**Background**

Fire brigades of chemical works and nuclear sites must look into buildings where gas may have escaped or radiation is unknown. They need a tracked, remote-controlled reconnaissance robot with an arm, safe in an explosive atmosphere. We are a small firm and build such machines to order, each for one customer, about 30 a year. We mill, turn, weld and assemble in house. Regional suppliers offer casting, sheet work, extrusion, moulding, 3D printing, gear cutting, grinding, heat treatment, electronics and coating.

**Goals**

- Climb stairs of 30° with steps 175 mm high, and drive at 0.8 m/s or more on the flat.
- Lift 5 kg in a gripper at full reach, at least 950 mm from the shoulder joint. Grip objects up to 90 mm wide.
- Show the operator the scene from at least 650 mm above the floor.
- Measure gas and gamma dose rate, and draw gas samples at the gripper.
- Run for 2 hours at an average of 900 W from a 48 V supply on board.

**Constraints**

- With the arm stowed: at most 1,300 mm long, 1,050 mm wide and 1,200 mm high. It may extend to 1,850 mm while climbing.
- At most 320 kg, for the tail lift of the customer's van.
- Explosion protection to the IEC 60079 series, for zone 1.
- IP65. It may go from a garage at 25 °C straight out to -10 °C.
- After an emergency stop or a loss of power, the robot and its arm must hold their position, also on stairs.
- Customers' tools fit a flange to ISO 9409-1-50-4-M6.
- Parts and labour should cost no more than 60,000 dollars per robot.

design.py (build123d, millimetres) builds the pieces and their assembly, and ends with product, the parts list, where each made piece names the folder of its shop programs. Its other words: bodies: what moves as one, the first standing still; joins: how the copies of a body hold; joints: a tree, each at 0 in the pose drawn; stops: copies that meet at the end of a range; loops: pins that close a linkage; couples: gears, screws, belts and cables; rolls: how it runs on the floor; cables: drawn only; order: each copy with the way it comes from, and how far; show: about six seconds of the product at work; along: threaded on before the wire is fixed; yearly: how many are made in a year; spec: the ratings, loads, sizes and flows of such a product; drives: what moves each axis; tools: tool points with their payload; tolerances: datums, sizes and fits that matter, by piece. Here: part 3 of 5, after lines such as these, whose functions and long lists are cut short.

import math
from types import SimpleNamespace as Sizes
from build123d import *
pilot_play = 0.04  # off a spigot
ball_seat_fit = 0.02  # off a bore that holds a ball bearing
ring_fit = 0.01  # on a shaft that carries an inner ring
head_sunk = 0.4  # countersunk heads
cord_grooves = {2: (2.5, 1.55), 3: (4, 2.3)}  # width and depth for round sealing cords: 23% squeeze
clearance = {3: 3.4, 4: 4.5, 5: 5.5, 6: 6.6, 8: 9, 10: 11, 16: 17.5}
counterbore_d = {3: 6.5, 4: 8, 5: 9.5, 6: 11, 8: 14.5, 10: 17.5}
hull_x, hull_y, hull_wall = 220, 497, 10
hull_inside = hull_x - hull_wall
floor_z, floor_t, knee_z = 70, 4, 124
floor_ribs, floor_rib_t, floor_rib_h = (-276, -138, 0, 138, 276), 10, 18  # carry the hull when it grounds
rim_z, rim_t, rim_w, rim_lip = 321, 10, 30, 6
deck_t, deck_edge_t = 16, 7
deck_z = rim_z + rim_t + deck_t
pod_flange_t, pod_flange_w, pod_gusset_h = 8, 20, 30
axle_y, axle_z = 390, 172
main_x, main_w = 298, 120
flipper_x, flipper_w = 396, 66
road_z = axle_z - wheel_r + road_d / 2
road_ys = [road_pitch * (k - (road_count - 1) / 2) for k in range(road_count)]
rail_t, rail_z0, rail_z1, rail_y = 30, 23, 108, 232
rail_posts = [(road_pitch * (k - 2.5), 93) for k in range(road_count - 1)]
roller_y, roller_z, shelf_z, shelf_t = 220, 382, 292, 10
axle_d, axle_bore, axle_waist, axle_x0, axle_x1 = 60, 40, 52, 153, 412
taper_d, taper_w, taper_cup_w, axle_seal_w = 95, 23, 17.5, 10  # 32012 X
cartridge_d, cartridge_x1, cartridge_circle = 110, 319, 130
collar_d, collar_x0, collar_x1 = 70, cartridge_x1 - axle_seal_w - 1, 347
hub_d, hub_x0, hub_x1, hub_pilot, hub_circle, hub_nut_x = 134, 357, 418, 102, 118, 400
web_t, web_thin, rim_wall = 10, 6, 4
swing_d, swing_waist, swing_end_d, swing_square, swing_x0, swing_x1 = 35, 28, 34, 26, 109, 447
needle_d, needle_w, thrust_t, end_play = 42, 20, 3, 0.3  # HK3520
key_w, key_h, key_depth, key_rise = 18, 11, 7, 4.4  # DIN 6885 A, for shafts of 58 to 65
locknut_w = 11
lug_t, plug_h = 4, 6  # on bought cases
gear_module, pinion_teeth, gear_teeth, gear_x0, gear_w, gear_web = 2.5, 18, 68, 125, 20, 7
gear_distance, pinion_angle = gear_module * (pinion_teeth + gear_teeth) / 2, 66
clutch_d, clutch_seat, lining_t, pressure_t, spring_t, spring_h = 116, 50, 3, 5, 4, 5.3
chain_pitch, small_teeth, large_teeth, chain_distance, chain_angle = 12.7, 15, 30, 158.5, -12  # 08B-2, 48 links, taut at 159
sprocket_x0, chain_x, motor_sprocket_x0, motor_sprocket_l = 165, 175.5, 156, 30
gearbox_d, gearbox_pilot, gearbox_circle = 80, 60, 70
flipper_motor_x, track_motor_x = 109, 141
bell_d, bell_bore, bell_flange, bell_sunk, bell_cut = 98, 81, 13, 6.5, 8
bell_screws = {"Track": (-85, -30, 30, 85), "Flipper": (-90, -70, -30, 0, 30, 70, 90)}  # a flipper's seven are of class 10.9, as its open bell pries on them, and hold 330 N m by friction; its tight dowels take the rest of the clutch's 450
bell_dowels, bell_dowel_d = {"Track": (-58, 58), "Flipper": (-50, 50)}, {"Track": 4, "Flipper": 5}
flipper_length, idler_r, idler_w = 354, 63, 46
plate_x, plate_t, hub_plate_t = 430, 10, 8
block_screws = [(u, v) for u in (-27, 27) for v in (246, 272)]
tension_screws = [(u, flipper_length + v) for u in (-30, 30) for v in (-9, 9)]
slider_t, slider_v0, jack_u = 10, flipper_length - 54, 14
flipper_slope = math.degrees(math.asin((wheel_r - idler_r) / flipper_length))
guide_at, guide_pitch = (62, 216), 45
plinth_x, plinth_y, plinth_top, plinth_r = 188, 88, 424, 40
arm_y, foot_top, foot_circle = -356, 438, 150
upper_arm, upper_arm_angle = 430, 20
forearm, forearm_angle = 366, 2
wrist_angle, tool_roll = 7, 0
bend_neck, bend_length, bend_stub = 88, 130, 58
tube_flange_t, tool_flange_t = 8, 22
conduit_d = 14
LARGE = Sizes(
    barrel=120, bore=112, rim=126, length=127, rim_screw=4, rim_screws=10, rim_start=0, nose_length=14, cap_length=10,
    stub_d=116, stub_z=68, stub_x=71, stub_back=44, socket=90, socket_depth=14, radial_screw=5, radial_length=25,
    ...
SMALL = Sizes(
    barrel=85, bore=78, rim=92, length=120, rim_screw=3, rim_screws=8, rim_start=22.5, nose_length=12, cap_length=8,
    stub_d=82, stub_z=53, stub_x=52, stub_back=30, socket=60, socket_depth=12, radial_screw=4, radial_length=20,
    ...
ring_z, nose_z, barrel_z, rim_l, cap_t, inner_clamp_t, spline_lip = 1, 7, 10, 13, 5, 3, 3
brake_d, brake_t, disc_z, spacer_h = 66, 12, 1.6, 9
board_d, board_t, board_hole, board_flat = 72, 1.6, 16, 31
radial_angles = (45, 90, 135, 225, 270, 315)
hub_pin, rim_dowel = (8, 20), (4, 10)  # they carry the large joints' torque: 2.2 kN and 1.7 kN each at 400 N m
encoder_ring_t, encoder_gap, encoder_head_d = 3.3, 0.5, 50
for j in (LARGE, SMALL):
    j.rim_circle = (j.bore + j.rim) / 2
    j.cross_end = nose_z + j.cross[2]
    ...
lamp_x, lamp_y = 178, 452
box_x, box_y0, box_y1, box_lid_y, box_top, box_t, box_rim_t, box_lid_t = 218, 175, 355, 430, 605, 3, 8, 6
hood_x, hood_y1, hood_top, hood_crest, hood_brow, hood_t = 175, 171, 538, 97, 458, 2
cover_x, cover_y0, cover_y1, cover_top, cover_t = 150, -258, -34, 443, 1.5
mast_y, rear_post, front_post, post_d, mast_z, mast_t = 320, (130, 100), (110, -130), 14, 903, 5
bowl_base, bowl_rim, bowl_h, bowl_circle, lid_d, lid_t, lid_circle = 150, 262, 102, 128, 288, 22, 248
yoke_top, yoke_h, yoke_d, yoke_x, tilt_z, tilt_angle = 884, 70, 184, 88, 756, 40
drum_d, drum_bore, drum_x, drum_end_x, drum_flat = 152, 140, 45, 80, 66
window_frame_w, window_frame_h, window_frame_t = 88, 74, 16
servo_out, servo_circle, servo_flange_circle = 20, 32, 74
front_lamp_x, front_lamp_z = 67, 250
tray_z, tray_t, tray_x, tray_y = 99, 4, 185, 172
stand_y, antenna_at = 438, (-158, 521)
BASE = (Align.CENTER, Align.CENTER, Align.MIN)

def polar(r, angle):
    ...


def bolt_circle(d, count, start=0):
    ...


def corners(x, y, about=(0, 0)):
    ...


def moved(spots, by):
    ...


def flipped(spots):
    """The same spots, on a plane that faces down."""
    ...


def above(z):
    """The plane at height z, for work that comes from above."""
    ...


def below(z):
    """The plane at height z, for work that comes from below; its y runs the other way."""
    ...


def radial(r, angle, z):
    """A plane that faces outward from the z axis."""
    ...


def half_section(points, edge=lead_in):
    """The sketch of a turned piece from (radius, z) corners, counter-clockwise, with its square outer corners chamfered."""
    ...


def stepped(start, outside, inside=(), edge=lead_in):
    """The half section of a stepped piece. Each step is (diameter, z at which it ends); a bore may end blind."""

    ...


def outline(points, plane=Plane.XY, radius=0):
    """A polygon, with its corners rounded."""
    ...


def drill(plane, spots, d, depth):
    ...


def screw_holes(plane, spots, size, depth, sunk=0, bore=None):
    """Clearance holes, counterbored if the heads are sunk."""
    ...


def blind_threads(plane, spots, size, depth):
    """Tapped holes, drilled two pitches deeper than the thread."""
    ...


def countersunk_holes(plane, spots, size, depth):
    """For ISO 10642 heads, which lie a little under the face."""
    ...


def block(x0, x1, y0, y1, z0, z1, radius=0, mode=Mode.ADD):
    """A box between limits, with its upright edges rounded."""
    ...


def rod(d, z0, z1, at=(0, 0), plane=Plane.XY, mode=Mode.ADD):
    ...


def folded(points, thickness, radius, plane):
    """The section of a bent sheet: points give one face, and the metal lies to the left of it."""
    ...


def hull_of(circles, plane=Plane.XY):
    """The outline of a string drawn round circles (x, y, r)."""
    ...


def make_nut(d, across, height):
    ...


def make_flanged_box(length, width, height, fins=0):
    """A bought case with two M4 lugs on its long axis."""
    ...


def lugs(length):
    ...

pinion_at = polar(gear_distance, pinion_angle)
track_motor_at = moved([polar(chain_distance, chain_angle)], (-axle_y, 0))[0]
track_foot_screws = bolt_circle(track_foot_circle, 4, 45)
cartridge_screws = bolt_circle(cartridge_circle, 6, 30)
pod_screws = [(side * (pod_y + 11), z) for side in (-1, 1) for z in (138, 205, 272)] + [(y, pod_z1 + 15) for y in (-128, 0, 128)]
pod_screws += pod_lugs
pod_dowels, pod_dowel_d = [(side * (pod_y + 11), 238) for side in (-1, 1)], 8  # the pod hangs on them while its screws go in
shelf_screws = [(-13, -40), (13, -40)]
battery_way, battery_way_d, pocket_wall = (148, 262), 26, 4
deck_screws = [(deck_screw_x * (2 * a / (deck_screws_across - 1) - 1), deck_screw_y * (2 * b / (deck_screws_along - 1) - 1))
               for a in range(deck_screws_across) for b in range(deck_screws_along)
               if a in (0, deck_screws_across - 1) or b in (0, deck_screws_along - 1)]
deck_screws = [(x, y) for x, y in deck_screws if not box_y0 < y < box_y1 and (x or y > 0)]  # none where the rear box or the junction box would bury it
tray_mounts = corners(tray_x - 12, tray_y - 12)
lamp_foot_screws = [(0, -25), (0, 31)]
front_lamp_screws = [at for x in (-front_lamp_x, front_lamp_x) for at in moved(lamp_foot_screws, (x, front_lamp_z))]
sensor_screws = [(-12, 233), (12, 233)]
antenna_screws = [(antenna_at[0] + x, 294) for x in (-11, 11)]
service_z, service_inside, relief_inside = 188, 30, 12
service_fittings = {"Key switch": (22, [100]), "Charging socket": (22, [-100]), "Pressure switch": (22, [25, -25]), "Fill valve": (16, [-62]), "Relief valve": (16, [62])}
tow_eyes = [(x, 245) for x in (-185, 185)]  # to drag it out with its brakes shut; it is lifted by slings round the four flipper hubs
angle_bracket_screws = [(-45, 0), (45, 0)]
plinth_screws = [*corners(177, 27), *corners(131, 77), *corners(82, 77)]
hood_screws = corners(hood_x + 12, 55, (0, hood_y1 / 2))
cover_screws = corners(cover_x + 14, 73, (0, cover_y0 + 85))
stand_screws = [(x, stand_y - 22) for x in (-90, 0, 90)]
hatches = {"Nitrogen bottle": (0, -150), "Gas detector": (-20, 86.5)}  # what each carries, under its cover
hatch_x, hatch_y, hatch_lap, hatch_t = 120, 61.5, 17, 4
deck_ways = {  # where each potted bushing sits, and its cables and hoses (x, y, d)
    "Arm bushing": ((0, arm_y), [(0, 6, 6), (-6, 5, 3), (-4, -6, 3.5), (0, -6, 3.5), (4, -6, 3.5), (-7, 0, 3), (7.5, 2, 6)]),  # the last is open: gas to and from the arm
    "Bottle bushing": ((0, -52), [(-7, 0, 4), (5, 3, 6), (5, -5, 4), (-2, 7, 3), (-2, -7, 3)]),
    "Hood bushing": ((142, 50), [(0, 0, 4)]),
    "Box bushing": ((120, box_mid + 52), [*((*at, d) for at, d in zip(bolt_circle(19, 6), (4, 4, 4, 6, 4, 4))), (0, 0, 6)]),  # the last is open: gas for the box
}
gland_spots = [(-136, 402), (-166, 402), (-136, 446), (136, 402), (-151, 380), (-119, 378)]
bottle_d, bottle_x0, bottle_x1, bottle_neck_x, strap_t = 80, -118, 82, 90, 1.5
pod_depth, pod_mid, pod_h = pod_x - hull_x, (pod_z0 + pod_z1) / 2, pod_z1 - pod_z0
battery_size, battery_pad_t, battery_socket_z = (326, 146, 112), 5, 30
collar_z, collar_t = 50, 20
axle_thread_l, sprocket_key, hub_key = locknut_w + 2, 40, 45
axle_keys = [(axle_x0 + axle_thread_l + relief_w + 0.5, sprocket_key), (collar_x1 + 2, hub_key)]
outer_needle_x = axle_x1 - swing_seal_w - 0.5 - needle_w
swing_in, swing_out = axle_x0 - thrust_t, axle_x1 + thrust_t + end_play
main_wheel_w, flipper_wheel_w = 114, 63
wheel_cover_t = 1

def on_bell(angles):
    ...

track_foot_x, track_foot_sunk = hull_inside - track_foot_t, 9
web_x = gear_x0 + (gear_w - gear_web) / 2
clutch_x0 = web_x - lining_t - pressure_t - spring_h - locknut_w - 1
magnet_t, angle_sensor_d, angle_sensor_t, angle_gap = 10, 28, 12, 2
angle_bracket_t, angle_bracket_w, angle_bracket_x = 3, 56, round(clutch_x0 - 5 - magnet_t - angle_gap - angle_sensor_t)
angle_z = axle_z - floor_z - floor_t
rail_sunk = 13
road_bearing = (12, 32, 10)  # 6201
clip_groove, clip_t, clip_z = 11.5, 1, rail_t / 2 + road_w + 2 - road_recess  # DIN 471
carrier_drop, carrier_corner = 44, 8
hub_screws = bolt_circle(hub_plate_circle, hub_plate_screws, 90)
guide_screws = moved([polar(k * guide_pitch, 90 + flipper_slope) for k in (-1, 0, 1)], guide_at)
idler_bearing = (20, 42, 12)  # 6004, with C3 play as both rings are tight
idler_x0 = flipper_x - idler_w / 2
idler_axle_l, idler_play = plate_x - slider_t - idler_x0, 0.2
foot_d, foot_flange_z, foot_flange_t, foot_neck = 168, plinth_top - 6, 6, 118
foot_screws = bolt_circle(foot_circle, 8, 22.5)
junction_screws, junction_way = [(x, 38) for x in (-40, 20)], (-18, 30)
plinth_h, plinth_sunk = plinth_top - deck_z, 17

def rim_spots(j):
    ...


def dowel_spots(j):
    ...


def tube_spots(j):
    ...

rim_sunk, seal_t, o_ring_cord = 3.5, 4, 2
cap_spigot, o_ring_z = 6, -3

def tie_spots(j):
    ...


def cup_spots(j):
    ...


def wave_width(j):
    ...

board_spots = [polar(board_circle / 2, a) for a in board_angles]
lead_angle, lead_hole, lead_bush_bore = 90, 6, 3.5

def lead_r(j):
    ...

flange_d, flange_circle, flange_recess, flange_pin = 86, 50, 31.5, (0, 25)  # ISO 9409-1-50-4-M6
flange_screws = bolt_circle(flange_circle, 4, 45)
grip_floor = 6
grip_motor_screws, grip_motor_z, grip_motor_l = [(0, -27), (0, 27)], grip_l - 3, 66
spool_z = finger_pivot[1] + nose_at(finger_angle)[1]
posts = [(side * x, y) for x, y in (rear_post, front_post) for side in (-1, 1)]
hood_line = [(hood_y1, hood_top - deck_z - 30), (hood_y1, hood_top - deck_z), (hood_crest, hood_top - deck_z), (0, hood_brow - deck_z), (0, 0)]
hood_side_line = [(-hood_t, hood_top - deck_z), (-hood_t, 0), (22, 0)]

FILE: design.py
def hood_side(side):
    """x outward from its outer face; the foot is bent outward."""
    with BuildPart() as plate:
        extrude(folded(hood_side_line, hood_t, hood_t, Plane.XZ), hood_y1, dir=(0, 1, 0))
        extrude(outline([(hood_y1, 0), *hood_line[1:]], Plane.YZ), 50, both=True, mode=Mode.INTERSECT)
        screw_holes(above(hood_t), moved(hood_screws[::3], (-hood_x, 0)), 5, hood_t)
        if side < 0:
            mirror(about=Plane.YZ, mode=Mode.REPLACE)
    return plate.part


def make_left_hood_side():
    return hood_side(1)


def make_right_hood_side():
    return hood_side(-1)


def make_hood_fitting():
    with BuildPart() as fitting:
        block(-13, 13, -10, 10, 0, 2, 3)
        with Locations((0, 0, 5)):
            Cylinder(4, 20, rotation=(0, 90, 0))
    return fitting.part


cover_h, cover_foot, cover_notch = cover_top - deck_z, 24, (50, 78)
cover_line = [(-cover_x - cover_foot, 0), (cover_t - cover_x, 0), (cover_t - cover_x, cover_h - cover_t), (cover_x - cover_t, cover_h - cover_t), (cover_x - cover_t, 0), (cover_x + cover_foot, 0)]
cover_vents = [(x, y) for x in (14 - cover_x, cover_x - 14) for y in range(cover_y0 + 18, cover_y1, 35)]


conduit_ends = [(cover_y0 + 36, z) for z in (63, 31)]  # in the cover's left wall
conduit_nut_t = 5
cover_window = corners(34, 20, (hatches["Nitrogen bottle"][1] - 14, hatch_t + bottle_d / 2))  # to the bottle's knob and gauge


def make_conduit_gland():
    """M20 x 1.5; it grips the conduit's end."""
    with BuildPart() as gland:
        revolve(stepped(-9, [(20, 0), (19, 6), (25, 25)], [(conduit_d + 0.2, 25)], 1), Axis.Z)
        add(make_nut(conduit_d + 0.2, 24, 4))
    return gland.part


def make_bottle_cover():
    with BuildPart() as cover:
        extrude(folded(cover_line, cover_t, cover_t, Plane.XZ.offset(-cover_y0)), cover_y1 - cover_y0, dir=(0, 1, 0))
        block(-200, 200, cover_y1 - cover_notch[0], cover_y1, 0, cover_notch[1], mode=Mode.SUBTRACT)
        screw_holes(above(cover_t), cover_screws, 5, cover_t)
        drill(above(cover_h), cover_vents, 5, cover_t)
        drill(Plane.YZ.offset(cover_x), conduit_ends, 20.5, cover_t)
        extrude(outline(cover_window, Plane.YZ.offset(cover_x), 12), -cover_t, mode=Mode.SUBTRACT)
    return cover.part


def make_deck_lamp():
    """M16 x 1.5."""
    with BuildPart() as lamp:
        revolve(stepped(-12, [(16, 0), (30, 20)], [(0, 18), (24, 20)], 1), Axis.Z)
    return lamp.part


def make_lamp_lens():
    with BuildPart() as lens:
        Cylinder(12, 9, align=BASE)
        fillet(lens.edges().sort_by(Axis.Z)[-1], 5)
    return lens.part


def make_front_lamp():
    """A lamp and driving camera on its foot; z is forward."""
    with BuildPart() as lamp:
        block(-17, 17, -33, 39, 0, 6, 8)
        block(-15, 15, -15, 15, 6, 22, 4)
        revolve(stepped(22, [(24, 30), (32, 52), (36, 68)], [(0, 66), (28, 68)], 1), Axis.Z)
        screw_holes(above(6), lamp_foot_screws, 5, 6)
    return lamp.part


bracket_t = 4
sensor_z, sensor_reach, sensor_w = 256, 54, 44
sensor_line = [(sensor_reach + 22, 0), (0, 0), (0, -32)]
antenna_z, antenna_w = 318, 40
antenna_line = [(antenna_at[1] - hull_y + 18, 0), (0, 0), (0, -34)]


def wall_bracket(line, width, screws, reach, hole):
    """x across, y up from its top, z out from the wall."""
    with BuildPart() as bracket:
        extrude(folded(line, bracket_t, bracket_t, Plane.ZY), width / 2, both=True)
        screw_holes(above(bracket_t), screws, 5, bracket_t)
        drill(Plane((0, 0, reach), x_dir=(1, 0, 0), z_dir=(0, 1, 0)), [(0, 0)], hole, bracket_t)
    return bracket.part


def make_sensor_bracket():
    return wall_bracket(sensor_line, sensor_w, moved(sensor_screws, (0, -sensor_z)), sensor_reach, clearance[8])


def make_antenna_bracket():
    return wall_bracket(antenna_line, antenna_w, moved(antenna_screws, (-antenna_at[0], -antenna_z)), antenna_at[1] - hull_y, clearance[8])


def make_front_scanner():
    with BuildPart() as scanner:
        revolve(stepped(0, [(50, 62)], [(8, 14)], 3), Axis.Z)
    return scanner.part


def make_whip_antenna():
    with BuildPart() as whip:
        revolve(half_section([(4, 0), (15, 0), (15, 48), (7, 62), (6, 70), (6, 466), (4, 470), (0, 470), (0, 14), (4, 14)], 0), Axis.Z)
    return whip.part


stand_w, stand_h, stand_dip, stand_t = 152, 300, 255, 4
stand_line = [(-38, 0), (stand_t, 0), (stand_t, stand_h)]
detector_screws = corners(20, 70, (0, 130))


def make_detector_stand():
    with BuildPart() as stand:
        extrude(folded(stand_line, stand_t, stand_t, Plane.YZ), stand_w, both=True)
        shape = [(-110, 0), (110, 0), (110, 150), (stand_w, 230), (stand_w, stand_h), (80, stand_dip), (-80, stand_dip), (-stand_w, stand_h), (-stand_w, 230), (-110, 150)]
        extrude(outline(shape, Plane.XZ), 50, both=True, mode=Mode.INTERSECT)
        screw_holes(above(stand_t), moved(stand_screws, (0, -stand_y)), 6, stand_t)
        screw_holes(Plane.XZ, detector_screws, 6, stand_t)
    return stand.part


def make_gamma_detector():
    """Its mounting face is at y = 0."""
    with BuildPart() as detector:
        rod(104, 60, 244, (0, 56))  # a key passes under it to the deck's screws
        rod(112, 244, 252, (0, 56))
        rod(22, 252, 305, (-12, 56))
        block(-30, 30, 0, 16, 45, 215)
        drill(Plane.XZ, detector_screws, 6, 12)
    return detector.part


# ---------------------------------------------------------------- electronics

tray_units = {  # case (length, width, height, fins), and where each stands (x, y, turn)
    "Servo driver": ((96, 40, 130, 0), [(x, 84, 90) for x in range(-160, 81, 48)]),
    "Computer": ((140, 110, 60, 9), [(-78, -100, 0)]),
    "Converter 24 V": ((100, 50, 40, 4), [(-110, -8, 0)]),
    "Converter 12 V": ((100, 50, 40, 4), [(22, -8, 0)]),
    "Safety relay": ((70, 24, 100, 0), [(136, 8, 0)]),
    "Contactor": ((44, 44, 60, 0), [(44, -128, 90), (102, -128, 90)]),
    "Main fuse": ((60, 24, 36, 0), [(156, -95, 90)]),
    "Busbar block": ((90, 24, 36, 0), [(76, -66, 0)]),
    "Service block": ((70, 24, 36, 0), [(136, -26, 0)]),
    "Branch block": ((90, 24, 60, 0), [(118, 84, 90)]),
    "Barrier": ((90, 24, 80, 0), [(144, 84, 90)]),
    "Purge controller": ((90, 24, 100, 0), [(170, 84, 90)]),
    "Fan": ((92, 25, 92, 0), [(-100, 159, 0), (20, 159, 0)]),
}


def tray_screws(name):
    size, stands = tray_units[name]
    return [at for x, y, turn in stands for at in moved([polar(reach, turn) for reach, _ in lugs(size[0])], (x, y))]


def make_fan():
    """Blows between the drivers, and carries their heat to the hull's walls."""
    size, width = tray_units["Fan"][0][:2]
    middle = Plane.XZ.shift_origin((0, 0, size / 2))
    with BuildPart() as fan:
        add(make_flanged_box(*tray_units["Fan"][0]))
        rod(size - 6, -width / 2, width / 2, plane=middle, mode=Mode.SUBTRACT)
        rod(34, -width / 2, width / 2, plane=middle)
        with Locations(middle), PolarLocations(size / 4 + 6, 7):
            Box(size / 2 - 15, 18, 1.5, rotation=(35, 0, 0))
    return fan.part


def make_tray():
    with BuildPart() as tray:
        block(-tray_x, tray_x, -tray_y, tray_y, 0, tray_t, 10)
        screw_holes(above(tray_t), tray_mounts, 6, tray_t)
        drill(above(tray_t), [at for name in tray_units for at in tray_screws(name)], 4, tray_t)
    return tray.part


mount_h = tray_z - floor_z - floor_t


def make_tray_mount():
    with BuildPart() as mount:
        revolve(stepped(-floor_t, [(6, 0), (20, mount_h)], [(0, mount_h - 8), (6, mount_h)]), Axis.Z)
    return mount.part


# ---------------------------------------------------------------- mast

post_l, post_clamp_h, clamp_turn = mast_z - box_top, 18, 225
clamp_post_l, clamp_post_at, screwed_posts = post_l + mast_t + post_clamp_h + 5, posts[2], posts[:2] + posts[3:]
bowl_screws = bolt_circle(bowl_circle, 4)
servo_screws, servo_out_screws = bolt_circle(servo_flange_circle, 4, 45), bolt_circle(servo_circle, 4, 45)
bowl_way, bowl_way_d, bowl_cables = radial(76, 135, 19), 24, [(-4, -4.5, 8), (-4, 4.5, 8), (5.5, -3, 6), (5.5, 4, 4)]
camera_seal = (40, 52, 5)  # on the pan axis and at both ends of the drum
head_lines = [(*at, d) for at, d in zip(corners(2.3, 2.3), (3, 4, 4, 4))]  # to the drum's pressure switch, the zoom camera, the purge hose, and to the tilt servo
head_way, head_way_z, head_way_depth = 12, -11, 16  # open slots in yoke and arms, into which the finished harness is laid


def make_mast_post():
    with BuildPart() as post:
        revolve(stepped(0, [(post_d, post_l)], edge=0.3), Axis.Z)
        blind_threads(above(post_l), [(0, 0)], 6, 17)
        blind_threads(below(0), [(0, 0)], 6, 17)
    return post.part


def make_clamp_post():
    """The fourth post passes through the plate, and is clamped where it comes to lie."""
    with BuildPart() as post:
        revolve(stepped(0, [(post_d, clamp_post_l)], edge=0.3), Axis.Z)
        blind_threads(below(0), [(0, 0)], 6, 17)
    return post.part


def make_post_clamp():
    with BuildPart() as clamp:
        block(-14, 18, -24, 24, 0, post_clamp_h, 4)
        drill(above(post_clamp_h), [(0, 0)], post_d + 0.5, post_clamp_h)
        drill(radial(18, 0, post_clamp_h / 2), [(0, 0)], 8, 14)
    return clamp.part


def make_mast_plate():
    with BuildPart() as plate:
        with BuildSketch():
            Circle(88)
            for x, y in posts:
                SlotCenterPoint((x * 0.6, y * 0.6), (x, y), 20)
            fillet([v for v in vertices() if abs(math.hypot(v.X, v.Y) - 88) < 0.01 and abs(v.Y) > 1], 20)
            with Locations(Pos(*clamp_post_at) * Rot(0, 0, clamp_turn) * Pos(2, 0)):
                RectangleRounded(36, 52, 6)
        extrude(amount=mast_t)
        countersunk_holes(above(mast_t), screwed_posts, 6, mast_t)
        drill(above(mast_t), [clamp_post_at], post_d + 1, mast_t)
        screw_holes(above(mast_t), bowl_screws, 6, mast_t)
        drill(above(mast_t), servo_screws, 4, mast_t)
        drill(above(mast_t), [(0, 0)], camera_seal[1], mast_t)
    return plate.part


bowl_ribs = 12
bowl_outside = [(bowl_base / 2 - 6, 0), (bowl_base / 2 - 4, 36), (bowl_rim / 2 - 14, bowl_h - 24), (bowl_rim / 2 - 13, bowl_h - 12), (bowl_rim / 2, bowl_h - 11), (bowl_rim / 2 + 0.3, bowl_h)]
bowl_inside = [(bowl_rim / 2 - 17, bowl_h), (bowl_rim / 2 - 19, bowl_h - 22), (bowl_base / 2 - 9, 39), (58.5, 19), (58, 0)]
dish_screws = bolt_circle(lid_circle, 6, 15)


def bowl_casting(stock=0):
    with BuildPart() as bowl:
        top, bottom = [(r, bowl_h + stock) for r, _ in (bowl_outside[-1], bowl_inside[0])], [(r, -stock) for r, _ in (bowl_inside[-1], bowl_outside[0])]
        revolve(half_section(bowl_outside + top + bowl_inside + bottom, 0), Axis.Z)
        with BuildPart(mode=Mode.PRIVATE) as rib:
            extrude(outline([(62, -stock), (bowl_base / 2 + 1, -stock), (bowl_base / 2 + 3, 34), (bowl_rim / 2 - 5, bowl_h - 22), (bowl_rim / 2 - 4, bowl_h - 6), (bowl_rim / 2 - 15, bowl_h - 6),
                             (bowl_rim / 2 - 16, bowl_h - 23), (68, 37)], Plane.XZ), 5, both=True)
            extrude(outline([(-2, -stock), (2, -stock), (4.5, bowl_h), (-4.5, bowl_h)], Plane.YZ), bowl_rim, both=True, mode=Mode.INTERSECT)
        with PolarLocations(0, bowl_ribs):
            add(rib.part)
    return bowl.part


def make_disc_bowl():
    with BuildPart() as bowl:
        add(bowl_casting())
        blind_threads(below(0), bowl_screws, 6, 13)
        screw_holes(above(bowl_h), dish_screws, 5, 11)
        drill(above(bowl_h - 11), dish_screws, counterbore_d[5], 12)
        drill(bowl_way, [(0, 0)], bowl_way_d, 24)
    return bowl.part


radome_d, radome_t, lid_bead = 150, 3, 2


def make_disc_lid():
    with BuildPart() as lid:
        revolve(half_section([(radome_d / 2 - 8, lid_t - 5), (116, lid_t - 5), (116, 0), (lid_d / 2, 0), (lid_d / 2, lid_t - 1), (lid_d / 2 - 3, lid_t + lid_bead),
                              (lid_d / 2 - 14, lid_t + lid_bead), (lid_d / 2 - 16, lid_t), (radome_d / 2, lid_t), (radome_d / 2, lid_t - radome_t), (radome_d / 2 - 8, lid_t - radome_t)]), Axis.Z)
        blind_threads(below(0), flipped(dish_screws), 5, 11)
    return lid.part


def make_radome():
    with BuildPart() as radome:
        Cylinder(radome_d / 2 - 0.3, radome_t, align=BASE)
    return radome.part


def make_disc_antenna():
    with BuildPart() as antenna:
        revolve(stepped(-30, [(16, -20), (120, 0)], edge=2), Axis.Z)
    return antenna.part


def make_camera_servo():
    """Its flange lies on z = 0, and the output points down."""
    with BuildPart() as case:
        revolve(stepped(0, [(84, 4), (62, 44)], [(40.06, 20), (14, 44)]), Axis.Z)
        screw_holes(above(4), servo_screws, 4, 4)
    return case.part


def make_camera_servo_output():
    with BuildPart() as output:
        revolve(stepped(-servo_out, [(40, 20)], [(14, 20)]), Axis.Z)
        drill(below(-servo_out), servo_out_screws, 4, 12)
    return output.part


neck_floor = mast_z + mast_t - servo_out - yoke_top
yoke_slab, yoke_screws = 18, [(-14, -9), (14, -9)]


def make_camera_neck():
    with BuildPart() as neck:
        revolve(stepped(0, [(136, 12)], [(16, neck_floor), (126, 12)], 1), Axis.Z)
        screw_holes(above(neck_floor), servo_out_screws, 4, neck_floor)
    return neck.part


def make_camera_yoke():
    """Its top is at z = 0."""
    with BuildPart() as yoke:
        revolve(stepped(-yoke_h, [(yoke_d, 0)], [(yoke_d - 12, -yoke_slab), (150, -5), (16, 0)], 1), Axis.Z)
        for side in (-1, 1):
            block(side * yoke_x, side * yoke_d, -yoke_d, yoke_d, -yoke_h, 0, mode=Mode.SUBTRACT)
            face = Plane((side * yoke_x, 0, 0), x_dir=(0, side, 0), z_dir=(side, 0, 0))
            drill(face, yoke_screws, 5, 16)
        with BuildSketch(Plane.YZ.offset(-yoke_x)):
            SlotCenterPoint((0, -yoke_h), (0, head_way_z), head_way)
        extrude(amount=head_way_depth, mode=Mode.SUBTRACT)
        screw_holes(above(0), servo_out_screws, 4, 5)
    return yoke.part


arm_plate_t, arm_cover_t, arm_cover_wall, arm_top = 8, 29, 3, 140


def yoke_arm_outline(inset):
    return hull_of([(0, 0, 42 - inset), (16, arm_top - 16, 16 - inset), (-16, arm_top - 16, 16 - inset)])


def make_yoke_arm():
    """About the tilt axis, y up."""
    inset, rise = arm_cover_wall + 0.3, yoke_top - tilt_z
    with BuildPart() as arm:
        extrude(yoke_arm_outline(inset), arm_plate_t, dir=(0, 0, 1))
        screw_holes(above(arm_plate_t), moved(yoke_screws, (0, rise)), 5, arm_plate_t)
        screw_holes(above(arm_plate_t), servo_out_screws, 4, arm_plate_t)
        extrude(hull_of([(0, 0, head_way / 2), (0, rise - 10, head_way / 2)]), arm_plate_t, dir=(0, 0, 1), mode=Mode.SUBTRACT)
        for seat in cover_seats(inset):
            blind_threads(seat, [(0, 0)], 3, 6)
    return arm.part


def cover_seats(inset):
    return [Plane((0, y, arm_plate_t / 2), x_dir=(1, 0, 0), z_dir=(0, way, 0)) for y, way in ((arm_top - inset, 1), (inset - 42, -1))]


def make_yoke_cover():
    with BuildPart() as cover:
        extrude(yoke_arm_outline(0), arm_cover_t, dir=(0, 0, 1))
        chamfer(cover.edges().group_by(Axis.Z)[-1], 2)
        extrude(yoke_arm_outline(arm_cover_wall), arm_cover_t - 3, dir=(0, 0, 1), mode=Mode.SUBTRACT)
        for seat in cover_seats(0):
            screw_holes(seat, [(0, 0)], 3, 4)
    return cover.part


drum_screw_angles, drum_spigot = (60, 180, 300), 10
drum_seat, drum_room_d, drum_pad_x, drum_flat_z = drum_x - drum_spigot - 0.5, drum_bore - 2, 55, 32  # the wall is thick behind the window
drum_back, drum_back_z, drum_vent_z, drum_switch_z = radial(drum_d / 2 - 1, 180, 0), 26, 13, -12  # a flat for two bonded seals
drum_switch_d, drum_switch_inside = 12, 12
window_face = Plane((drum_flat, 0, 0), x_dir=(0, 1, 0), z_dir=(1, 0, 0))
sight_d, window_seal, pane_d, pane_t, window_screws = 44, 50, 58, 6, corners(29, 24)
cushion_bore, cushion_t = sight_d + 6, 1.5  # 2 thick when free; it takes up the scatter of the pane


def make_camera_drum():
    """About z; it looks along +x. The window's O-ring lies in a flat that is closed all round."""
    width, depth = cord_grooves[2]
    with BuildPart() as drum:
        revolve(stepped(-drum_x, [(drum_d, drum_x)], [(drum_bore, -drum_seat), (drum_pad_x, drum_seat), (drum_bore, drum_x)]), Axis.Z)
        with BuildSketch():
            Circle(drum_room_d / 2)
            with Locations((drum_pad_x, 0)):
                Rectangle(drum_d, drum_d, align=(Align.MIN, Align.CENTER), mode=Mode.SUBTRACT)
            fillet([v for v in vertices() if v.X > 1], 10)
        extrude(amount=drum_seat, both=True, mode=Mode.SUBTRACT)
        block(drum_flat, drum_d, -drum_d, drum_d, -drum_flat_z, drum_flat_z, mode=Mode.SUBTRACT)
        block(-drum_d, drum_back.origin.X, -drum_d, drum_d, -drum_back_z, drum_back_z, mode=Mode.SUBTRACT)
        drill(window_face, [(0, 0)], sight_d, drum_flat - drum_pad_x)
        with BuildSketch(window_face):
            Circle(window_seal / 2 + 1 + width / 2)
            Circle(window_seal / 2 + 1 - width / 2, mode=Mode.SUBTRACT)
        extrude(amount=-depth, mode=Mode.SUBTRACT)
        blind_threads(window_face, window_screws, 4, 7.5)
        for z in (drum_spigot / 2 - drum_x, drum_x - drum_spigot / 2):
            for angle in drum_screw_angles:
                countersunk_holes(radial(drum_d / 2, angle, z), [(0, 0)], 3, 7)
        drill(drum_back, [(drum_vent_z, 0)], 8, 8)
        drill(drum_back, [(drum_switch_z, 0)], drum_switch_d, 8)  # pitch 1.5
    return drum.part


def make_camera_window():
    with BuildPart() as window:
        Cylinder(pane_d / 2, pane_t, align=BASE)
    return window.part


def make_window_frame():
    """Holds the pane on its O-ring through a rubber cushion, with room to grow. Its face on the drum's flat is at z = 0."""
    x, foot, step = window_frame_h / 2, drum_flat_z - 0.3, drum_d / 2 - drum_flat + 0.5
    with BuildPart() as bezel:
        block(-x, x, -foot, foot, 0, step, 3)
        block(-x, x, -window_frame_w / 2, window_frame_w / 2, step, window_frame_t, 6)
        drill(below(0), [(0, 0)], pane_d + 0.6, pane_t + cushion_t)
        drill(above(window_frame_t), [(0, 0)], cushion_bore, window_frame_t)
        screw_holes(above(window_frame_t), window_screws, 4, window_frame_t, 6)
    return bezel.part


def make_drum_switch():
    """M12 x 1.5, on a bonded seal; its plug lies inside."""
    with BuildPart() as switch:
        revolve(stepped(-drum_switch_inside, [(9, -6), (drum_switch_d, 0), (20, 13)], edge=1), Axis.Z)
    return switch.part


drum_end_wall = 12


def make_drum_end():
    """Its shoulder on the drum is at z = 0."""
    end, spigot, seat = drum_end_x - drum_x, (drum_bore - pilot_play) / 2, (tilt_bearing[1] - ball_seat_fit) / 2
    mouth = camera_seal[1] / 2
    with BuildPart() as cap:
        revolve(half_section([(spigot - 7, -drum_spigot), (spigot, -drum_spigot), (spigot, 0), (drum_d / 2, 0), (drum_d / 2, 2), (46, end), (mouth, end),
                              (mouth, end - camera_seal[2]), (seat, end - camera_seal[2]), (seat, end - drum_end_wall), (44, end - drum_end_wall), (spigot - 7, 2)]), Axis.Z)
        blind_threads(below(end - drum_end_wall), servo_screws, 4, 7)
        for angle in drum_screw_angles:
            drill(radial(spigot, angle, -drum_spigot / 2), [(0, 0)], 3, 8)
    return cap.part


tilt_bearing = (35, 47, 7)  # 6807
tilt_stub_l = yoke_x - drum_end_x + drum_end_wall


def make_tilt_stub():
    """Its face on the yoke arm is at z = 0."""
    shoulder = tilt_stub_l - tilt_bearing[2]
    with BuildPart() as stub:
        revolve(stepped(0, [(camera_seal[0], shoulder - 0.5), (38, shoulder), (tilt_bearing[0] + ring_fit, tilt_stub_l)], [(14, tilt_stub_l)], 0.3), Axis.Z)
        blind_threads(below(0), servo_out_screws, 4, 8)
    return stub.part


def make_zoom_camera():
    """In the drum's frame, on a foot that reaches the idle end."""
    wall = drum_end_wall - drum_end_x
    with BuildPart() as camera:
        block(-45, 35, -22, 22, -28, 20, 3)
        rod(38, 35, drum_pad_x - 2, (0, 0), Plane.YZ)
        block(-32, -20, -32, 32, wall, wall + 4, 3)
        block(-42, -20, -10, 10, wall, wall + 4)
        block(-42, -36, -10, 10, wall + 4, -28)  # the post leaves room for the leads' coil
        screw_holes(above(wall + 4), servo_screws[1:3], 4, 4)
    return camera.part


# ---------------------------------------------------------------- where everything goes, and in what order

X, Y, Z = Vector(1, 0, 0), Vector(0, 1, 0), Vector(0, 0, 1)
UP, DOWN, FLIP = (0, 0, 1), (0, 0, -1), Rot(180, 0, 0)
places, bodies, joins, joints, couples, drives, order = {}, {"hull": []}, [], [], [], [], []


def frame(origin, x, z):
    return Plane(origin, x_dir=x, z_dir=z).location


def point(where, *at):
    return [round(v, 3) for v in (where * Pos(*at)).position]


def heading(where, way):
    return [round(v, 6) for v in (where * Pos(*way)).position - where.position]


def lift(z, turn=0):
    return Pos(0, 0, z) * Rot(0, 0, turn)


class Bench:
    """Puts copies on a body, in one frame, and notes the steps. A bench with a name builds a group aside."""

    def __init__(self, where, body, name=None, steps=None):
        self.where, self.body, self.name = where, body, name
        self.steps = [] if steps is None else steps

    def at(self, where, body=None):
        """The same work, in a frame within this one."""
        return Bench(self.where * where, body or self.body, self.name, self.steps)

    def copy(self, piece, spot, body=None, joined=None):
        places.setdefault(piece, []).append(self.where * spot)
        name = f"{piece}-{len(places[piece])}"
        bodies.setdefault(body or self.body, []).append(name)
        joins.extend([name, other, how] for other, how in (joined or {}).items())
        return name

    def step(self, names, way=UP, travel=60, path=None, **more):
        move = more or ({"path": [heading(self.where, leg) for leg in path]} if path else {"from": heading(self.where, way), "travel": travel})
        self.steps.append({"put": names, **(move if self.steps else {})})

    def put(self, piece, spot=Location(), way=UP, travel=60, body=None, joined=None, **more):
        name = self.copy(piece, spot, body, joined)
        self.step([name], way, travel, **more)
        return name

    def put_all(self, piece, plane, spots, travel=40, body=None, joined=None):
        names = [self.copy(piece, plane.location * Pos(*at), body, joined) for at in spots]
        self.step(names, plane.z_dir, travel)
        return names

    def screws(self, size, length, plane, spots=((0, 0),), body=None):
        return self.put_all(f"Screw M{size}x{length}", plane, spots, length + 2, body)

    def countersunk(self, size, length, face, spots=((0, 0),)):
        self.put_all(f"Countersunk screw M{size}x{length}", face.offset(-head_sunk), spots, length + 2)

    def side_screws(self, size, length, plane, spots):
        """A ring of screws under an overhang: each is brought in from the side."""
        for x, y in spots:
            self.at(plane.location).put(f"Screw M{size}x{length}", Pos(x, y), path=[(0, 0, length + 12), (x / 4, y / 4, 0)])

    def tube_screws(self, j, plane):
        self.side_screws(j.tube_screw, j.tube_length, plane, tube_spots(j))

    def bearing(self, kind, spot, way, inner, outer, travel=40, rings=("inner ring", "outer ring")):
        """inner, outer: the body of each ring, and the copy it is pressed on or in, if any."""
        names = [self.copy(f"{kind} {ring}", spot, body, seat and {seat: "press"}) for ring, (body, seat) in zip(rings, (inner, outer))]
        self.step(names, way, travel)
        return names

    def mount(self, group, way=UP, travel=150, path=None):
        self.steps.append({"group": group.name, "steps": group.steps})
        self.step([f"@{group.name}"], way, travel, path)


def hinge(name, on, where, at=(0, 0, 0), moves=None, axis=UP, **more):
    joints.append({"name": name, "type": "hinge", "on": on, "moves": moves or name, "at": point(where, *at), "axis": heading(where, axis), **more})


robot = Bench(Location(), "hull", steps=order)
SIDES = {"left": 1, "right": -1}
side_frames = {side: frame((0, 0, 0), s * Y, s * X) for side, s in SIDES.items()}
corner_frames = {f"{end} {side}": frame((0, e * axle_y, axle_z), s * Y, s * X) for end, e in (("front", -1), ("rear", 1)) for side, s in SIDES.items()}
driven_corners = {"left": "front left", "right": "rear right"}
front_frame, rear_frame = frame((0, -hull_y, 0), X, -Y), frame((0, hull_y, 0), -X, Y)

# Hull: TIG welded; then the sides and the rim are faced, and the cartridge seats bored
floor_copy = robot.put("Hull floor", lift(floor_z))
ribs = [robot.put("Floor rib", frame((0, y, floor_z + floor_t), X, -Y), joined={floor_copy: "weld"}) for y in floor_ribs]
walls = {side: robot.at(where).put("Hull side", Pos(0, axle_z, hull_inside), joined=dict.fromkeys([floor_copy, *ribs], "weld")) for side, where in side_frames.items()}
end_walls = [robot.at(where).put(piece, lift(-hull_wall), joined=dict.fromkeys([floor_copy, *walls.values()], "weld"))
             for piece, where in (("Front wall", front_frame), ("Rear wall", rear_frame))]
robot.put("Hull rim", lift(rim_z), joined=dict.fromkeys([*walls.values(), *end_walls], "weld"))


def fit_key(bench, length, x, body, path=None):
    return bench.put(f"Key {length}", radial(axle_d / 2 - key_depth, 0, x + length / 2).location, X, 12, body, path=path)


def fit_axle(corner):
    """Cartridge, hollow axle, swing shaft and slip clutch of one corner."""
    here, wheel, flipper = robot.at(corner_frames[corner]), f"{corner} wheel", f"{corner} flipper"
    unit = Bench(here.where, "hull", f"{corner} cartridge")
    cartridge = unit.put("Axle cartridge", lift(hull_inside))
    cone, _ = unit.bearing("Axle bearing", lift(collar_x0) * FLIP, UP, (wheel, None), ("hull", cartridge), rings=("cone", "cup"))
    unit.put("Axle seal", lift(cartridge_x1 - axle_seal_w), joined={cartridge: "press"})
    axle = unit.put("Hollow axle", lift(axle_x0), UP, 170, wheel, {cone: "press"})
    unit.bearing("Axle bearing", lift(hull_inside), DOWN, (wheel, None), ("hull", cartridge), 85, ("cone", "cup"))
    for x, way in ((axle_x0, DOWN), (outer_needle_x, UP)):
        unit.put("Needle bearing", lift(x), way, 30, wheel, {axle: "press"})
    unit.put("Swing seal", lift(outer_needle_x + needle_w), UP, 10, wheel, {axle: "press"})
    here.mount(unit, UP, 70)
    here.screws(8, 20, above(hull_x + 10), cartridge_screws)
    if corner in driven_corners.values():
        fit_key(here, sprocket_key, axle_keys[0][0], wheel, path=[(12, 0, 0), (0, 0, -80), (0, 260, 0)])
        sprocket = here.put("Axle sprocket", lift(sprocket_x0), DOWN, 60, wheel)
    else:
        sprocket = here.put("Axle spacer", lift(sprocket_x0), DOWN, 60, wheel)
    here.put("Axle locknut", lift(sprocket_x0 - locknut_w), DOWN, 15, wheel)

    here.put("Swing shaft", lift(swing_x0), UP, 310, flipper)
    here.put("Thrust washer", lift(swing_in), DOWN, 60, flipper)
    clutch = Bench(here.where, flipper, f"{corner} clutch")
    clutch.put("Clutch hub", lift(clutch_x0))
    clutch.put("Clutch lining", lift(web_x + gear_web), DOWN)
    gear = clutch.put("Flipper gear", lift(gear_x0, pinion_angle), DOWN)
    clutch.put("Clutch lining", lift(web_x - lining_t), DOWN)
    clutch.put("Pressure plate", lift(web_x - lining_t - pressure_t), DOWN)
    clutch.put("Clutch disc spring", lift(clutch_x0 + 1 + locknut_w), DOWN)
    clutch.put("Clutch nut", lift(clutch_x0 + 1), DOWN)
    here.mount(clutch, path=[(0, 0, -46), (-20 if corner not in driven_corners.values() else 20, 0, 0), (0, 260, 0)])
    washer = here.put("End washer", lift(clutch_x0 - 5), DOWN, 10, flipper)
    here.screws(8, 25, below(clutch_x0 - 5), body=flipper)
    here.put("Flipper magnet", lift(clutch_x0 - 5 - magnet_t), DOWN, 15, flipper, {washer: "glue"})
    hinge(wheel, "hull", here.where, (0, 0, hull_x), axis=(0, 0, SIDES[corner.split()[1]]))
    hinge(flipper, "hull", here.where, (0, 0, main_x), axis=(0, 0, SIDES[corner.split()[1]]), range=[-180, 180])
    return Sizes(sprocket=sprocket, gear=gear)


axles = {corner: fit_axle(corner) for corner in corner_frames}

for end, y in (("front", -axle_y), ("rear", axle_y)):
    unit = Bench(Pos(0, y, floor_z + floor_t), "hull", f"{end} angle sensors")
    unit.put("Angle bracket")
    for s in SIDES.values():
        leg = unit.at(frame((s * angle_bracket_x, 0, angle_z), s * Y, s * X))
        leg.put("Flipper sensor")
        leg.screws(4, 8, above(lug_t), lugs(angle_sensor_d))
    robot.mount(unit, UP, 270)
    robot.screws(5, 8, above(floor_z + floor_t + angle_bracket_t), moved(angle_bracket_screws, (0, y)))

def fit_gearmotor(side, kind, name, at, angle, face_x, wheel, wheel_x, turn, detour=0):
    """A gearmotor on its bell, lowered into the hull and screwed from outside."""
    here = robot.at(side_frames[side] * Pos(at[0], axle_z + at[1]))
    unit, outside = Bench(here.where * Rot(0, 0, angle), "hull", f"{name} gearmotor"), here.at(Rot(0, 0, angle))
    track, screws = kind == "Track", on_bell(bell_screws[kind])
    pair = [unit.copy(f"{kind} gearmotor", lift(face_x, -90 if track else 0)), unit.copy(f"{kind} gearmotor shaft", lift(face_x, turn), name)]
    unit.step(pair)
    bell = unit.put(f"{kind} bell", lift(face_x))
    unit.put_all(f"Dowel {bell_dowel_d[kind]}x14", above((track_foot_x if track else hull_inside) - 8), on_bell(bell_dowels[kind]), 12, joined={bell: "press"})
    unit.screws(6, 16, above(face_x + bell_flange - bell_sunk), bolt_circle(gearbox_circle, 4, 45))
    wheel = unit.put(wheel, lift(wheel_x, turn), UP, 100, name, {pair[1]: "press"})
    if track:
        unit.bearing("Track bearing", lift(track_foot_x), UP, (name, pair[1]), ("hull", None))  # drawn on by a stud in the shaft's own M6 thread, never pushed against the gearbox
        unit.put("Track foot", lift(track_foot_x))
        unit.screws(5, 20, above(hull_inside - track_foot_sunk), screws)
        unit.put("Track foot seal", lift(hull_inside - cord_grooves[2][1] / 2), travel=10)
    here.mount(unit, path=[move for move in ((0, 0, -26 if detour else -22), (detour, detour and 2, 0), (0, 260, 0)) if any(move)])
    if track:  # a lever between the bell and the axle's locknut pulls the chain taut while these are tightened
        outside.put_all("Washer M8", above(hull_x), track_foot_screws, 10)
        outside.put_all("Hexagon screw M8x25", above(hull_x + 1.6), track_foot_screws, 27)
    else:
        outside.screws(5, 16, above(hull_x - 5.5), screws)
    hinge(name, "hull", here.where, (0, 0, face_x), axis=(0, 0, SIDES[side]))
    return pair, wheel


for side, corner in driven_corners.items():
    pair, small = fit_gearmotor(side, "Track", f"{side} track motor", track_motor_at, chain_angle, track_motor_x, "Motor sprocket", motor_sprocket_x0, 0)
    chain = robot.at(corner_frames[corner]).put("Chain", lift(chain_x, chain_angle), in_place="opened")
    couples.append({"follows": f"{side} track motor", "drive": f"{corner} wheel", "between": [small, axles[corner].sprocket], "belt": chain})
    drives.append({"joint": f"{corner} wheel", "by": pair, "rated": 135, "peak": 300, "speed": 360, "brake": True})

for corner in ("front right", "rear left", "front left", "rear right"):
    side, outer = corner.split()[1], corner not in driven_corners.values()
    at = moved([pinion_at], (axle_y if outer else -axle_y, 0))[0]
    pair, pinion = fit_gearmotor(side, "Flipper", f"{corner} pinion", at, pinion_angle, flipper_motor_x, "Flipper pinion", gear_x0 - 1, 180 / pinion_teeth, -12 * outer)
    couples.append({"follows": f"{corner} pinion", "drive": f"{corner} flipper", "ratio": -gear_teeth / pinion_teeth, "between": [pinion, axles[corner].gear]})
    drives.append({"joint": f"{corner} flipper", "by": pair, "rated": 310, "peak": 400, "speed": 15, "brake": True})  # 90 N m x 68 / 18, less the mesh's loss

# Electronics tray
robot.put_all("Tray mount", above(floor_z + floor_t), tray_mounts)
tray = Bench(lift(tray_z), "hull", "tray")
tray.put("Tray")
for name, (_, stands) in tray_units.items():
    for x, y, turn in stands:
        tray.put(name, Pos(x, y) * lift(tray_t, turn))
    tray.screws(4, 8, above(tray_t + lug_t), tray_screws(name))
robot.mount(tray, UP, 260)
robot.screws(6, 10, above(tray_z + tray_t), tray_mounts)

rollers = {}


def fit_rollers(bench, name, holder, at):
    """Two road wheels on an axle that runs in the rail or in a carrier."""
    here = bench.at(Pos(*at, main_x))
    inner = [here.bearing("Roller bearing", turn * lift(rail_t / 2 - road_bearing[2]), way, (name, None), ("hull", holder), 15)[0] for turn, way in ((Location(), UP), (FLIP, DOWN))]
    axle = here.put("Road axle", Location(), UP, 80, name, dict.fromkeys(inner, "press"))
    wheels = [here.put("Road wheel", turn * lift(rail_t / 2), way, 50, name, {axle: "press"}) for turn, way in ((Location(), UP), (FLIP, DOWN))]
    for turn in (Location(), FLIP):
        here.put("Circlip", turn * lift(clip_z), body=name, in_place="opened")
    hinge(name, "hull", here.where, axis=(0, 0, SIDES[name.split()[0]]))
    rollers[name] = wheels[0]


def fit_flipper(corner):
    here, flipper, idler_body = robot.at(corner_frames[corner], f"{corner} flipper"), f"{corner} flipper", f"{corner} idler"
    unit, face = Bench(here.where, flipper, f"{corner} flipper"), above(plate_x + plate_t)
    unit.put("Flipper plate", lift(plate_x))
    hub = Bench(here.where * face.location, flipper, f"{corner} hub plate")
    hub.put("Hub boss", way=DOWN, joined={hub.put("Hub plate"): "weld"})
    unit.mount(hub, UP, 40)
    unit.screws(8, 16, face.offset(hub_plate_t), hub_screws)
    unit.put("Jack block", lift(plate_x), DOWN)
    unit.screws(6, 20, face, block_screws)
    unit.put("Idler slider", Pos(0, flipper_length, plate_x - slider_t), DOWN)
    unit.put("Tension plate", Pos(0, flipper_length, plate_x + plate_t))
    unit.screws(6, 25, face.offset(5), tension_screws)
    unit.put_all("Jack screw", Plane((0, slider_v0 - 30, plate_x - slider_t / 2), x_dir=X, z_dir=-Y), [(-jack_u, 0), (jack_u, 0)], 66)
    for s in (-1, 1):
        u, v = guide_at
        unit.put("Belt guide", Pos(s * u, v) * lift(plate_x, 90 - s * (90 - flipper_slope)), DOWN)
        unit.screws(6, 20, face, [(s * u, v) for u, v in guide_screws])
    tip = Bench(here.where * Pos(0, flipper_length, idler_x0), flipper, f"{corner} idler")
    idler = tip.put("Idler", body=idler_body)
    inner = [tip.bearing("Idler bearing", lift(z), way, (flipper, None), (idler_body, idler), 20)[0] for z, way in ((0, DOWN), (idler_w - idler_bearing[2], UP))]
    tip.put("Idler axle", joined=dict.fromkeys(inner, "press"))
    unit.mount(tip, DOWN)
    unit.at(Pos(0, flipper_length, idler_x0)).put("Idler cap", lift(-idler_play), DOWN)
    unit.at(Pos(0, flipper_length, idler_x0)).screws(10, 60, below(-3))
    here.put("Thrust washer", lift(swing_out - thrust_t))
    here.mount(unit, UP, 100)
    here.put("Hub cap", face.offset(hub_plate_t).location)
    here.screws(8, 25, face.offset(hub_plate_t + 6))
    belt = here.put("Flipper belt", lift(flipper_x), in_place="wound")  # endless: it goes on from the side while the idler is off
    hinge(idler_body, flipper, here.where, (0, flipper_length, flipper_x), axis=(0, 0, SIDES[corner.split()[1]]))
    couples.append({"follows": idler_body, "drive": f"{corner} wheel", "between": [idler, axles[corner].flipper_wheel], "belt": belt})


for side, where in side_frames.items():
    here = robot.at(where)
    # Battery pod
    here.put("Battery pad", Pos(0, pod_mid, hull_x), joined={walls[side]: "glue"})
    here.put("Battery lead bush", Pos(*battery_way, hull_x), joined={walls[side]: "glue"})
    here.put_all("Pod dowel", above(hull_inside), pod_dowels, 15, joined={walls[side]: "press"})
    unit = Bench(where * Pos(0, pod_mid, hull_x), "hull", f"{side} battery")
    pod = unit.put("Battery pod")
    unit.put("Pod seal", FLIP, DOWN, 10)
    unit.put("Battery pad", lift(battery_pad_t + battery_size[2]), DOWN, 130, joined={pod: "glue"})
    unit.put("Battery collar", lift(collar_z), DOWN, 80, joined={pod: "glue"})
    unit.put("Battery", lift(battery_pad_t), DOWN, 130)
    here.mount(unit, UP, 30)
    here.screws(6, 16, above(hull_x + pod_flange_t), pod_screws)
    # Road wheels
    unit = Bench(where, "hull", f"{side} rail")
    rail = unit.put("Roller rail", Pos(0, road_z, main_x - rail_t / 2))
    for k, y in enumerate(road_ys):
        fit_rollers(unit, f"{side} road wheel {k + 1}", rail, (y, road_z))
    unit.put_all("Rail post", below(main_x - rail_t / 2), flipped(rail_posts), joined={rail: "glue"})
    here.mount(unit)
    here.screws(10, 90, above(main_x + rail_t / 2 - rail_sunk), rail_posts)
    # Upper rollers, which tension the belt
    for k, y in enumerate((-roller_y, roller_y)):
        here.put("Roller shelf", Pos(y, shelf_z) * lift(hull_x, 180))
        here.screws(8, 20, above(hull_x + shelf_t), moved(shelf_screws, (y, shelf_z)))
        unit, upright = Bench(where, "hull", f"{side} roller {k + 1}"), frame((y, 0, main_x), X, Y)
        carrier = unit.put("Roller carrier", Pos(y, roller_z, main_x - rail_t / 2))
        fit_rollers(unit, f"{side} upper roller {k + 1}", carrier, (y, roller_z))
        unit.at(upright).put("Tension post", lift(roller_z - carrier_drop + 14), DOWN, 20)
        unit.at(upright).put("Tension nut", lift(roller_z - carrier_drop - 8), DOWN, 95)
        unit.at(upright).put("Tension nut", lift(shelf_z), DOWN, 50)
        here.mount(unit, Y, 45)
        here.at(upright).put("Tension nut", lift(shelf_z - shelf_t - 8), DOWN, 32)
    # Wheels, belts and flippers
    ends = [f"{end} {side}" for end in ("front", "rear")]
    for corner in ends:
        axle, unit = robot.at(corner_frames[corner], f"{corner} wheel"), Bench(corner_frames[corner], f"{corner} wheel", f"{corner} wheels")
        unit.put("Wheel hub", lift(collar_x1))
        axles[corner].main_wheel = unit.put("Main wheel", lift(hub_x0), DOWN)
        axles[corner].flipper_wheel = unit.put("Flipper wheel", lift(hub_x1 + web_t), UP, 80)
        unit.screws(8, 80, below(hub_x0 - web_t), bolt_circle(hub_circle, 6, 30))
        unit.put("Wheel cover", lift(hub_x0 - main_wheel_w - wheel_cover_t), DOWN, joined={axles[corner].main_wheel: "glue"})
        fit_key(axle, hub_key, axle_keys[1][0], axle.body)
        axle.mount(unit, UP, 210)
        axle.put("Axle locknut", lift(hub_nut_x))
    belt = here.put("Main belt", Pos(0, axle_z, main_x), in_place="wound")  # endless: it goes on from the side while the upper rollers are off
    driven, idle = sorted(ends, key=lambda corner: corner != driven_corners[side])
    couples.append({"follows": f"{idle} wheel", "drive": f"{driven} wheel", "between": [axles[idle].main_wheel, axles[driven].main_wheel], "belt": belt})
    couples += [{"follows": name, "drive": f"{driven} wheel", "between": [wheel, axles[driven].main_wheel], "belt": belt} for name, wheel in rollers.items() if name.startswith(side)]
    for corner in ends:
        fit_flipper(corner)

# Front and rear walls
for where, bracket, screws, x, z, reach, piece in ((front_frame, "Sensor bracket", sensor_screws, 0, sensor_z, sensor_reach, "Front scanner"),
                                                  (rear_frame, "Antenna bracket", [(-x, z) for x, z in antenna_screws], -antenna_at[0], antenna_z, antenna_at[1] - hull_y, "Whip antenna")):
    here = robot.at(where)
    here.put(bracket, Pos(x, z))
    here.screws(5, 12, above(bracket_t), screws)
    top = here.at(frame((x, z, reach), X, Y))
    top.put(piece)
    top.screws(8, 16, below(-bracket_t))
robot.at(front_frame).put_all("Front lamp", above(0), [(x, front_lamp_z) for x in (-front_lamp_x, front_lamp_x)])
robot.at(front_frame).screws(5, 16, above(6), front_lamp_screws)
for piece, (_, xs) in service_fittings.items():
    robot.at(rear_frame).put_all(piece, above(0), [(x, service_z) for x in xs], 50)
robot.at(rear_frame).put_all("Tow eye", above(0), tow_eyes, 20)

# Deck
unit = Bench(lift(deck_z), "hull", "deck")
plate = unit.put("Deck", lift(-deck_t))
for name, (at, _) in deck_ways.items():
    unit.put(name, Pos(*at), DOWN, 20, joined={plate: "glue"})
unit.put("Deck seal", lift(-deck_t) * FLIP, DOWN, 10)
robot.mount(unit, UP, 60)
robot.screws(8, 16, above(deck_z - deck_t + deck_edge_t), deck_screws)
deck = robot.at(lift(deck_z))
for at in corners(lamp_x, lamp_y):
    deck.step([deck.copy("Deck lamp", Pos(*at)), deck.copy("Deck lamp lens", Pos(*at, 18))])
deck.put_all("Cable gland", above(0), gland_spots)

# Arm base
unit = Bench(deck.where * Pos(0, arm_y), "hull", "plinth")
unit.put("Plinth")
front = unit.at(frame((0, -plinth_y, 0), X, -Y))
front.put("Junction bushing", Pos(*junction_way), joined={front.put("Junction box"): "glue"})
front.step([front.copy("Screw M5x16", Pos(*at, -8) * FLIP) for at in junction_screws], path=[(0, 0, -18), (0, -60, 0)])
deck.mount(unit)
deck.screws(6, 70, above(plinth_h - plinth_sunk), moved(plinth_screws, (0, arm_y)))
base_frame = frame((0, arm_y, foot_top), -X, Z)
arm_foot = robot.at(base_frame).put("Arm foot")
robot.at(base_frame).countersunk(8, 16, above(foot_flange_z + foot_flange_t - foot_top), foot_screws)

joint_frames = {}


def build_joint(name, j, housing, origin, axis, collar, hub_x, inner, outer, limits, rated, peak, speed, hub_leads):
    """One joint, built aside from its hub to its board. inner and outer are the bodies of hub and housing; hub_leads if the hub is on the side of the base."""
    size, rotor = "Large" if j is LARGE else "Small", f"{name} rotor"
    hub_frame, case_frame = frame(origin, hub_x, axis), frame(origin, collar, axis)
    case = Bench(case_frame, outer, f"{name} drive")
    out = Bench(hub_frame, inner, steps=case.steps)
    hub = out.put(f"{size} output hub")
    _, race = case.bearing(f"{size} crossed roller", lift(nose_z), UP, (inner, hub), (outer, None))
    case.put(f"{size} bearing housing", joined={race: "press"})
    out.put(f"{size} inner clamp", lift(j.cross_end))
    cup = out.put(f"{size} flexspline", lift(j.cup_z))
    out.screws(j.cup_screw, j.cup_length, above(j.cup_z + j.cup_boss), cup_spots(j))
    tube = out.put(f"{size} cable tube", joined={hub: "glue"})
    case.put(f"{size} circular spline", lift(j.spline_z), UP, 90)

    spindle = Bench(case_frame, rotor, f"{name} spindle")
    shaft = spindle.put(f"{size} rotor shaft")
    magnets = spindle.put(f"{size} rotor", lift(j.stator_z), joined={shaft: "glue"})
    for z, way in ((j.front_bearing_z, DOWN), (j.shield_z, UP)):
        spindle.bearing("Rotor bearing", lift(z), way, (rotor, shaft), (outer, None))
    motor = Bench(case_frame, outer, f"{name} motor")
    shell = motor.put(f"{size} motor housing")
    stator = motor.put(f"{size} stator", lift(j.stator_z), joined={shell: "glue"})
    motor.mount(spindle, UP, 70)
    shield = motor.put(f"{size} end shield")
    if j is LARGE:
        motor.put("Motor lead bush", Pos(*polar(lead_r(j), lead_angle), j.shield_z), joined={shield: "glue"})
    wave = motor.put(f"{size} wave generator", lift(j.case_z - wave_width(j)), DOWN, body=rotor, joined={shaft: "press"})
    case.mount(motor, UP, 90)
    case.screws(j.tie_screw, j.tie_length, above(j.brake_z - j.tie_sunk), tie_spots(j))
    case.put("Brake hub", lift(j.brake_z), body=rotor, joined={shaft: "press"})
    brake = case.copy("Brake", lift(j.brake_z))
    case.step([brake, case.copy("Brake disc", lift(j.brake_z), rotor)])
    case.put_all("Board spacer", above(j.brake_z + brake_t), board_spots)
    case.put("Motor encoder ring", lift(j.encoder_z), body=rotor, joined={shaft: "glue"})
    out.put("Output encoder ring", lift(j.encoder_z + encoder_ring_t - 1.5), joined={tube: "glue"})
    case.put("Encoder head", lift(j.brake_z + brake_t), joined={brake: "glue"})
    case.put("Driver board", lift(j.board_z))
    case.screws(3, 6, above(j.board_z + board_t), board_spots)

    whole = Bench(case_frame, outer, name)
    casting = whole.put(housing)
    if j.dowel_angles:
        whole.put_all("Dowel 4x10", below(nose_z + rim_dowel[1]), flipped(dowel_spots(j)), 10, joined={casting: "press"})
    whole.mount(case, DOWN, 130)
    ring = Bench(case_frame, outer, f"{name} ring")
    ring.put(f"{size} output seal", lift(ring_z), DOWN, joined={ring.put(f"{size} clamp ring"): "press"})
    whole.mount(ring, DOWN, 30)
    whole.screws(j.rim_screw, j.nose_length, below(ring_z + rim_sunk), rim_spots(j))

    sign = 1 if hub_leads else -1
    on, moves = (inner, outer)[::sign]
    hinge(name, on, case_frame, (0, 0, nose_z), moves, range=limits)
    hinge(rotor, outer, case_frame, (0, 0, j.stator_z))
    couples.append({"follows": rotor, "drive": name, "ratio": sign * j.ratio, "between": [wave, cup], "unit": True})
    drives.append({"joint": name, "by": [stator, magnets], "rated": rated, "peak": peak, "speed": speed, "brake": True})
    joint_frames[name] = Sizes(j=j, hub=hub_frame, case=case_frame, inner=inner, outer=outer, housing=casting)
    return whole


def close(bench, j, name, *aside):
    size, unit = "Large" if j is LARGE else "Small", Bench(bench.where, bench.body, f"{name} cap")
    unit.put(f"{size} cap")
    unit.put(f"{size} cap seal", lift(o_ring_z), DOWN, 10)
    bench.mount(unit, UP, 20)
    screws = [bench.copy(f"Screw M{j.rim_screw}x{j.cap_length}", Pos(*at, cap_t - 3)) for at in rim_spots(j)]
    bench.step(screws, path=[(0, 0, j.cap_length + cap_t), *aside])


def close_joint(steps, name, *aside):
    """The cap goes on when the lead from the next link is plugged in."""
    joint = joint_frames[name]
    close(Bench(joint.case * lift(joint.j.length), joint.outer, steps=steps), joint.j, name, *aside)


def pin_hub(steps, name, body, outside=None, angles=radial_angles, link=None):
    """The radial screws that hold a joint's hub in the next link, and the pins that are pressed into that link."""
    joint = joint_frames[name]
    j, bench = joint.j, Bench(joint.hub, body, steps=steps)
    r, z = (outside or j.stub_d) / 2, -j.socket_depth / 2
    for angle in j.pin_angles:
        bench.put_all("Hub pin", radial(r - 0.5 - hub_pin[1], angle, z), [(0, 0)], hub_pin[1] + 2, joined={link: "press"})
    for angle in angles:
        bench.countersunk(j.radial_screw, j.radial_length, radial(r, angle, z))


along_upper, along_fore, along_wrist = (Vector(0, *polar(1, a)) for a in (upper_arm_angle, 180 - forearm_angle, 180 - wrist_angle))
base_at = base_frame.position
shoulder_at = base_at + LARGE.stub_z * Z - LARGE.stub_x * X
elbow_at = shoulder_at + upper_arm * along_upper
wrist_1_at = elbow_at + forearm * along_fore + (bend_neck - SMALL.stub_z) * X
wrist_2_at = wrist_1_at - SMALL.stub_x * X + SMALL.stub_z * along_wrist
wrist_3_at = wrist_2_at + SMALL.stub_x * along_wrist + SMALL.stub_z * X
tool_up = Vector(0, *polar(1, 90 + tool_roll))
tool_frame = frame(wrist_3_at + tool_flange_t * X, tool_up, X)

# The ranges are each joint's own. In the stowed pose the controller keeps the elbow off the hood, the forearm off the mast and the tool's camera off the wrist.
base = build_joint("base", LARGE, "Base housing", base_at, Z, -X, -X, "hull", "shoulder", [-170, 170], 250, 400, 30, True)
shoulder = build_joint("shoulder", LARGE, "Arm housing", shoulder_at, -X, along_upper, Z, "shoulder", "upper arm", [upper_arm_angle - 180, upper_arm_angle], 250, 400, 30, True)
elbow = build_joint("elbow", LARGE, "Arm housing", elbow_at, -X, -along_upper, along_fore, "forearm", "upper arm", [0, 170], 250, 400, 30, False)
wrist_1 = build_joint("wrist 1", SMALL, "Forearm housing", wrist_1_at, X, -along_fore, -along_wrist, "wrist link 1", "forearm", [-180, 180], 40, 70, 60, False)
wrist_2 = build_joint("wrist 2", SMALL, "Wrist housing", wrist_2_at, -along_wrist, X, -X, "wrist link 2", "wrist link 1", [-180, 180], 40, 70, 60, False)
wrist_3 = build_joint("wrist 3", SMALL, "Wrist housing", wrist_3_at, -X, -along_wrist, tool_up, "tool", "wrist link 2", [-180, 180], 40, 70, 60, False)

# Gripper
gripper = Bench(tool_frame, "tool", "gripper")
gripper.put("Tool flange")
gripper.put("Dowel 6x12", Pos(*flange_pin, -6.5), travel=80, joined={gripper.put("Gripper body"): "press"})
gripper.screws(6, 14, above(grip_floor), flange_screws)
unit = Bench(tool_frame, "tool", "gripper head")
jaws = unit.put("Gripper head")
grip_pair = [unit.copy("Grip gearmotor", lift(grip_motor_z)), unit.copy("Grip screw", lift(grip_motor_z), "grip screw")]
unit.step(grip_pair, DOWN)
unit.screws(4, 14, below(grip_motor_z - 4), grip_motor_screws)
spool = unit.put("Grip spool", frame((0, 0, spool_z), X, -Y), body="grip nut")
finger_loops = []
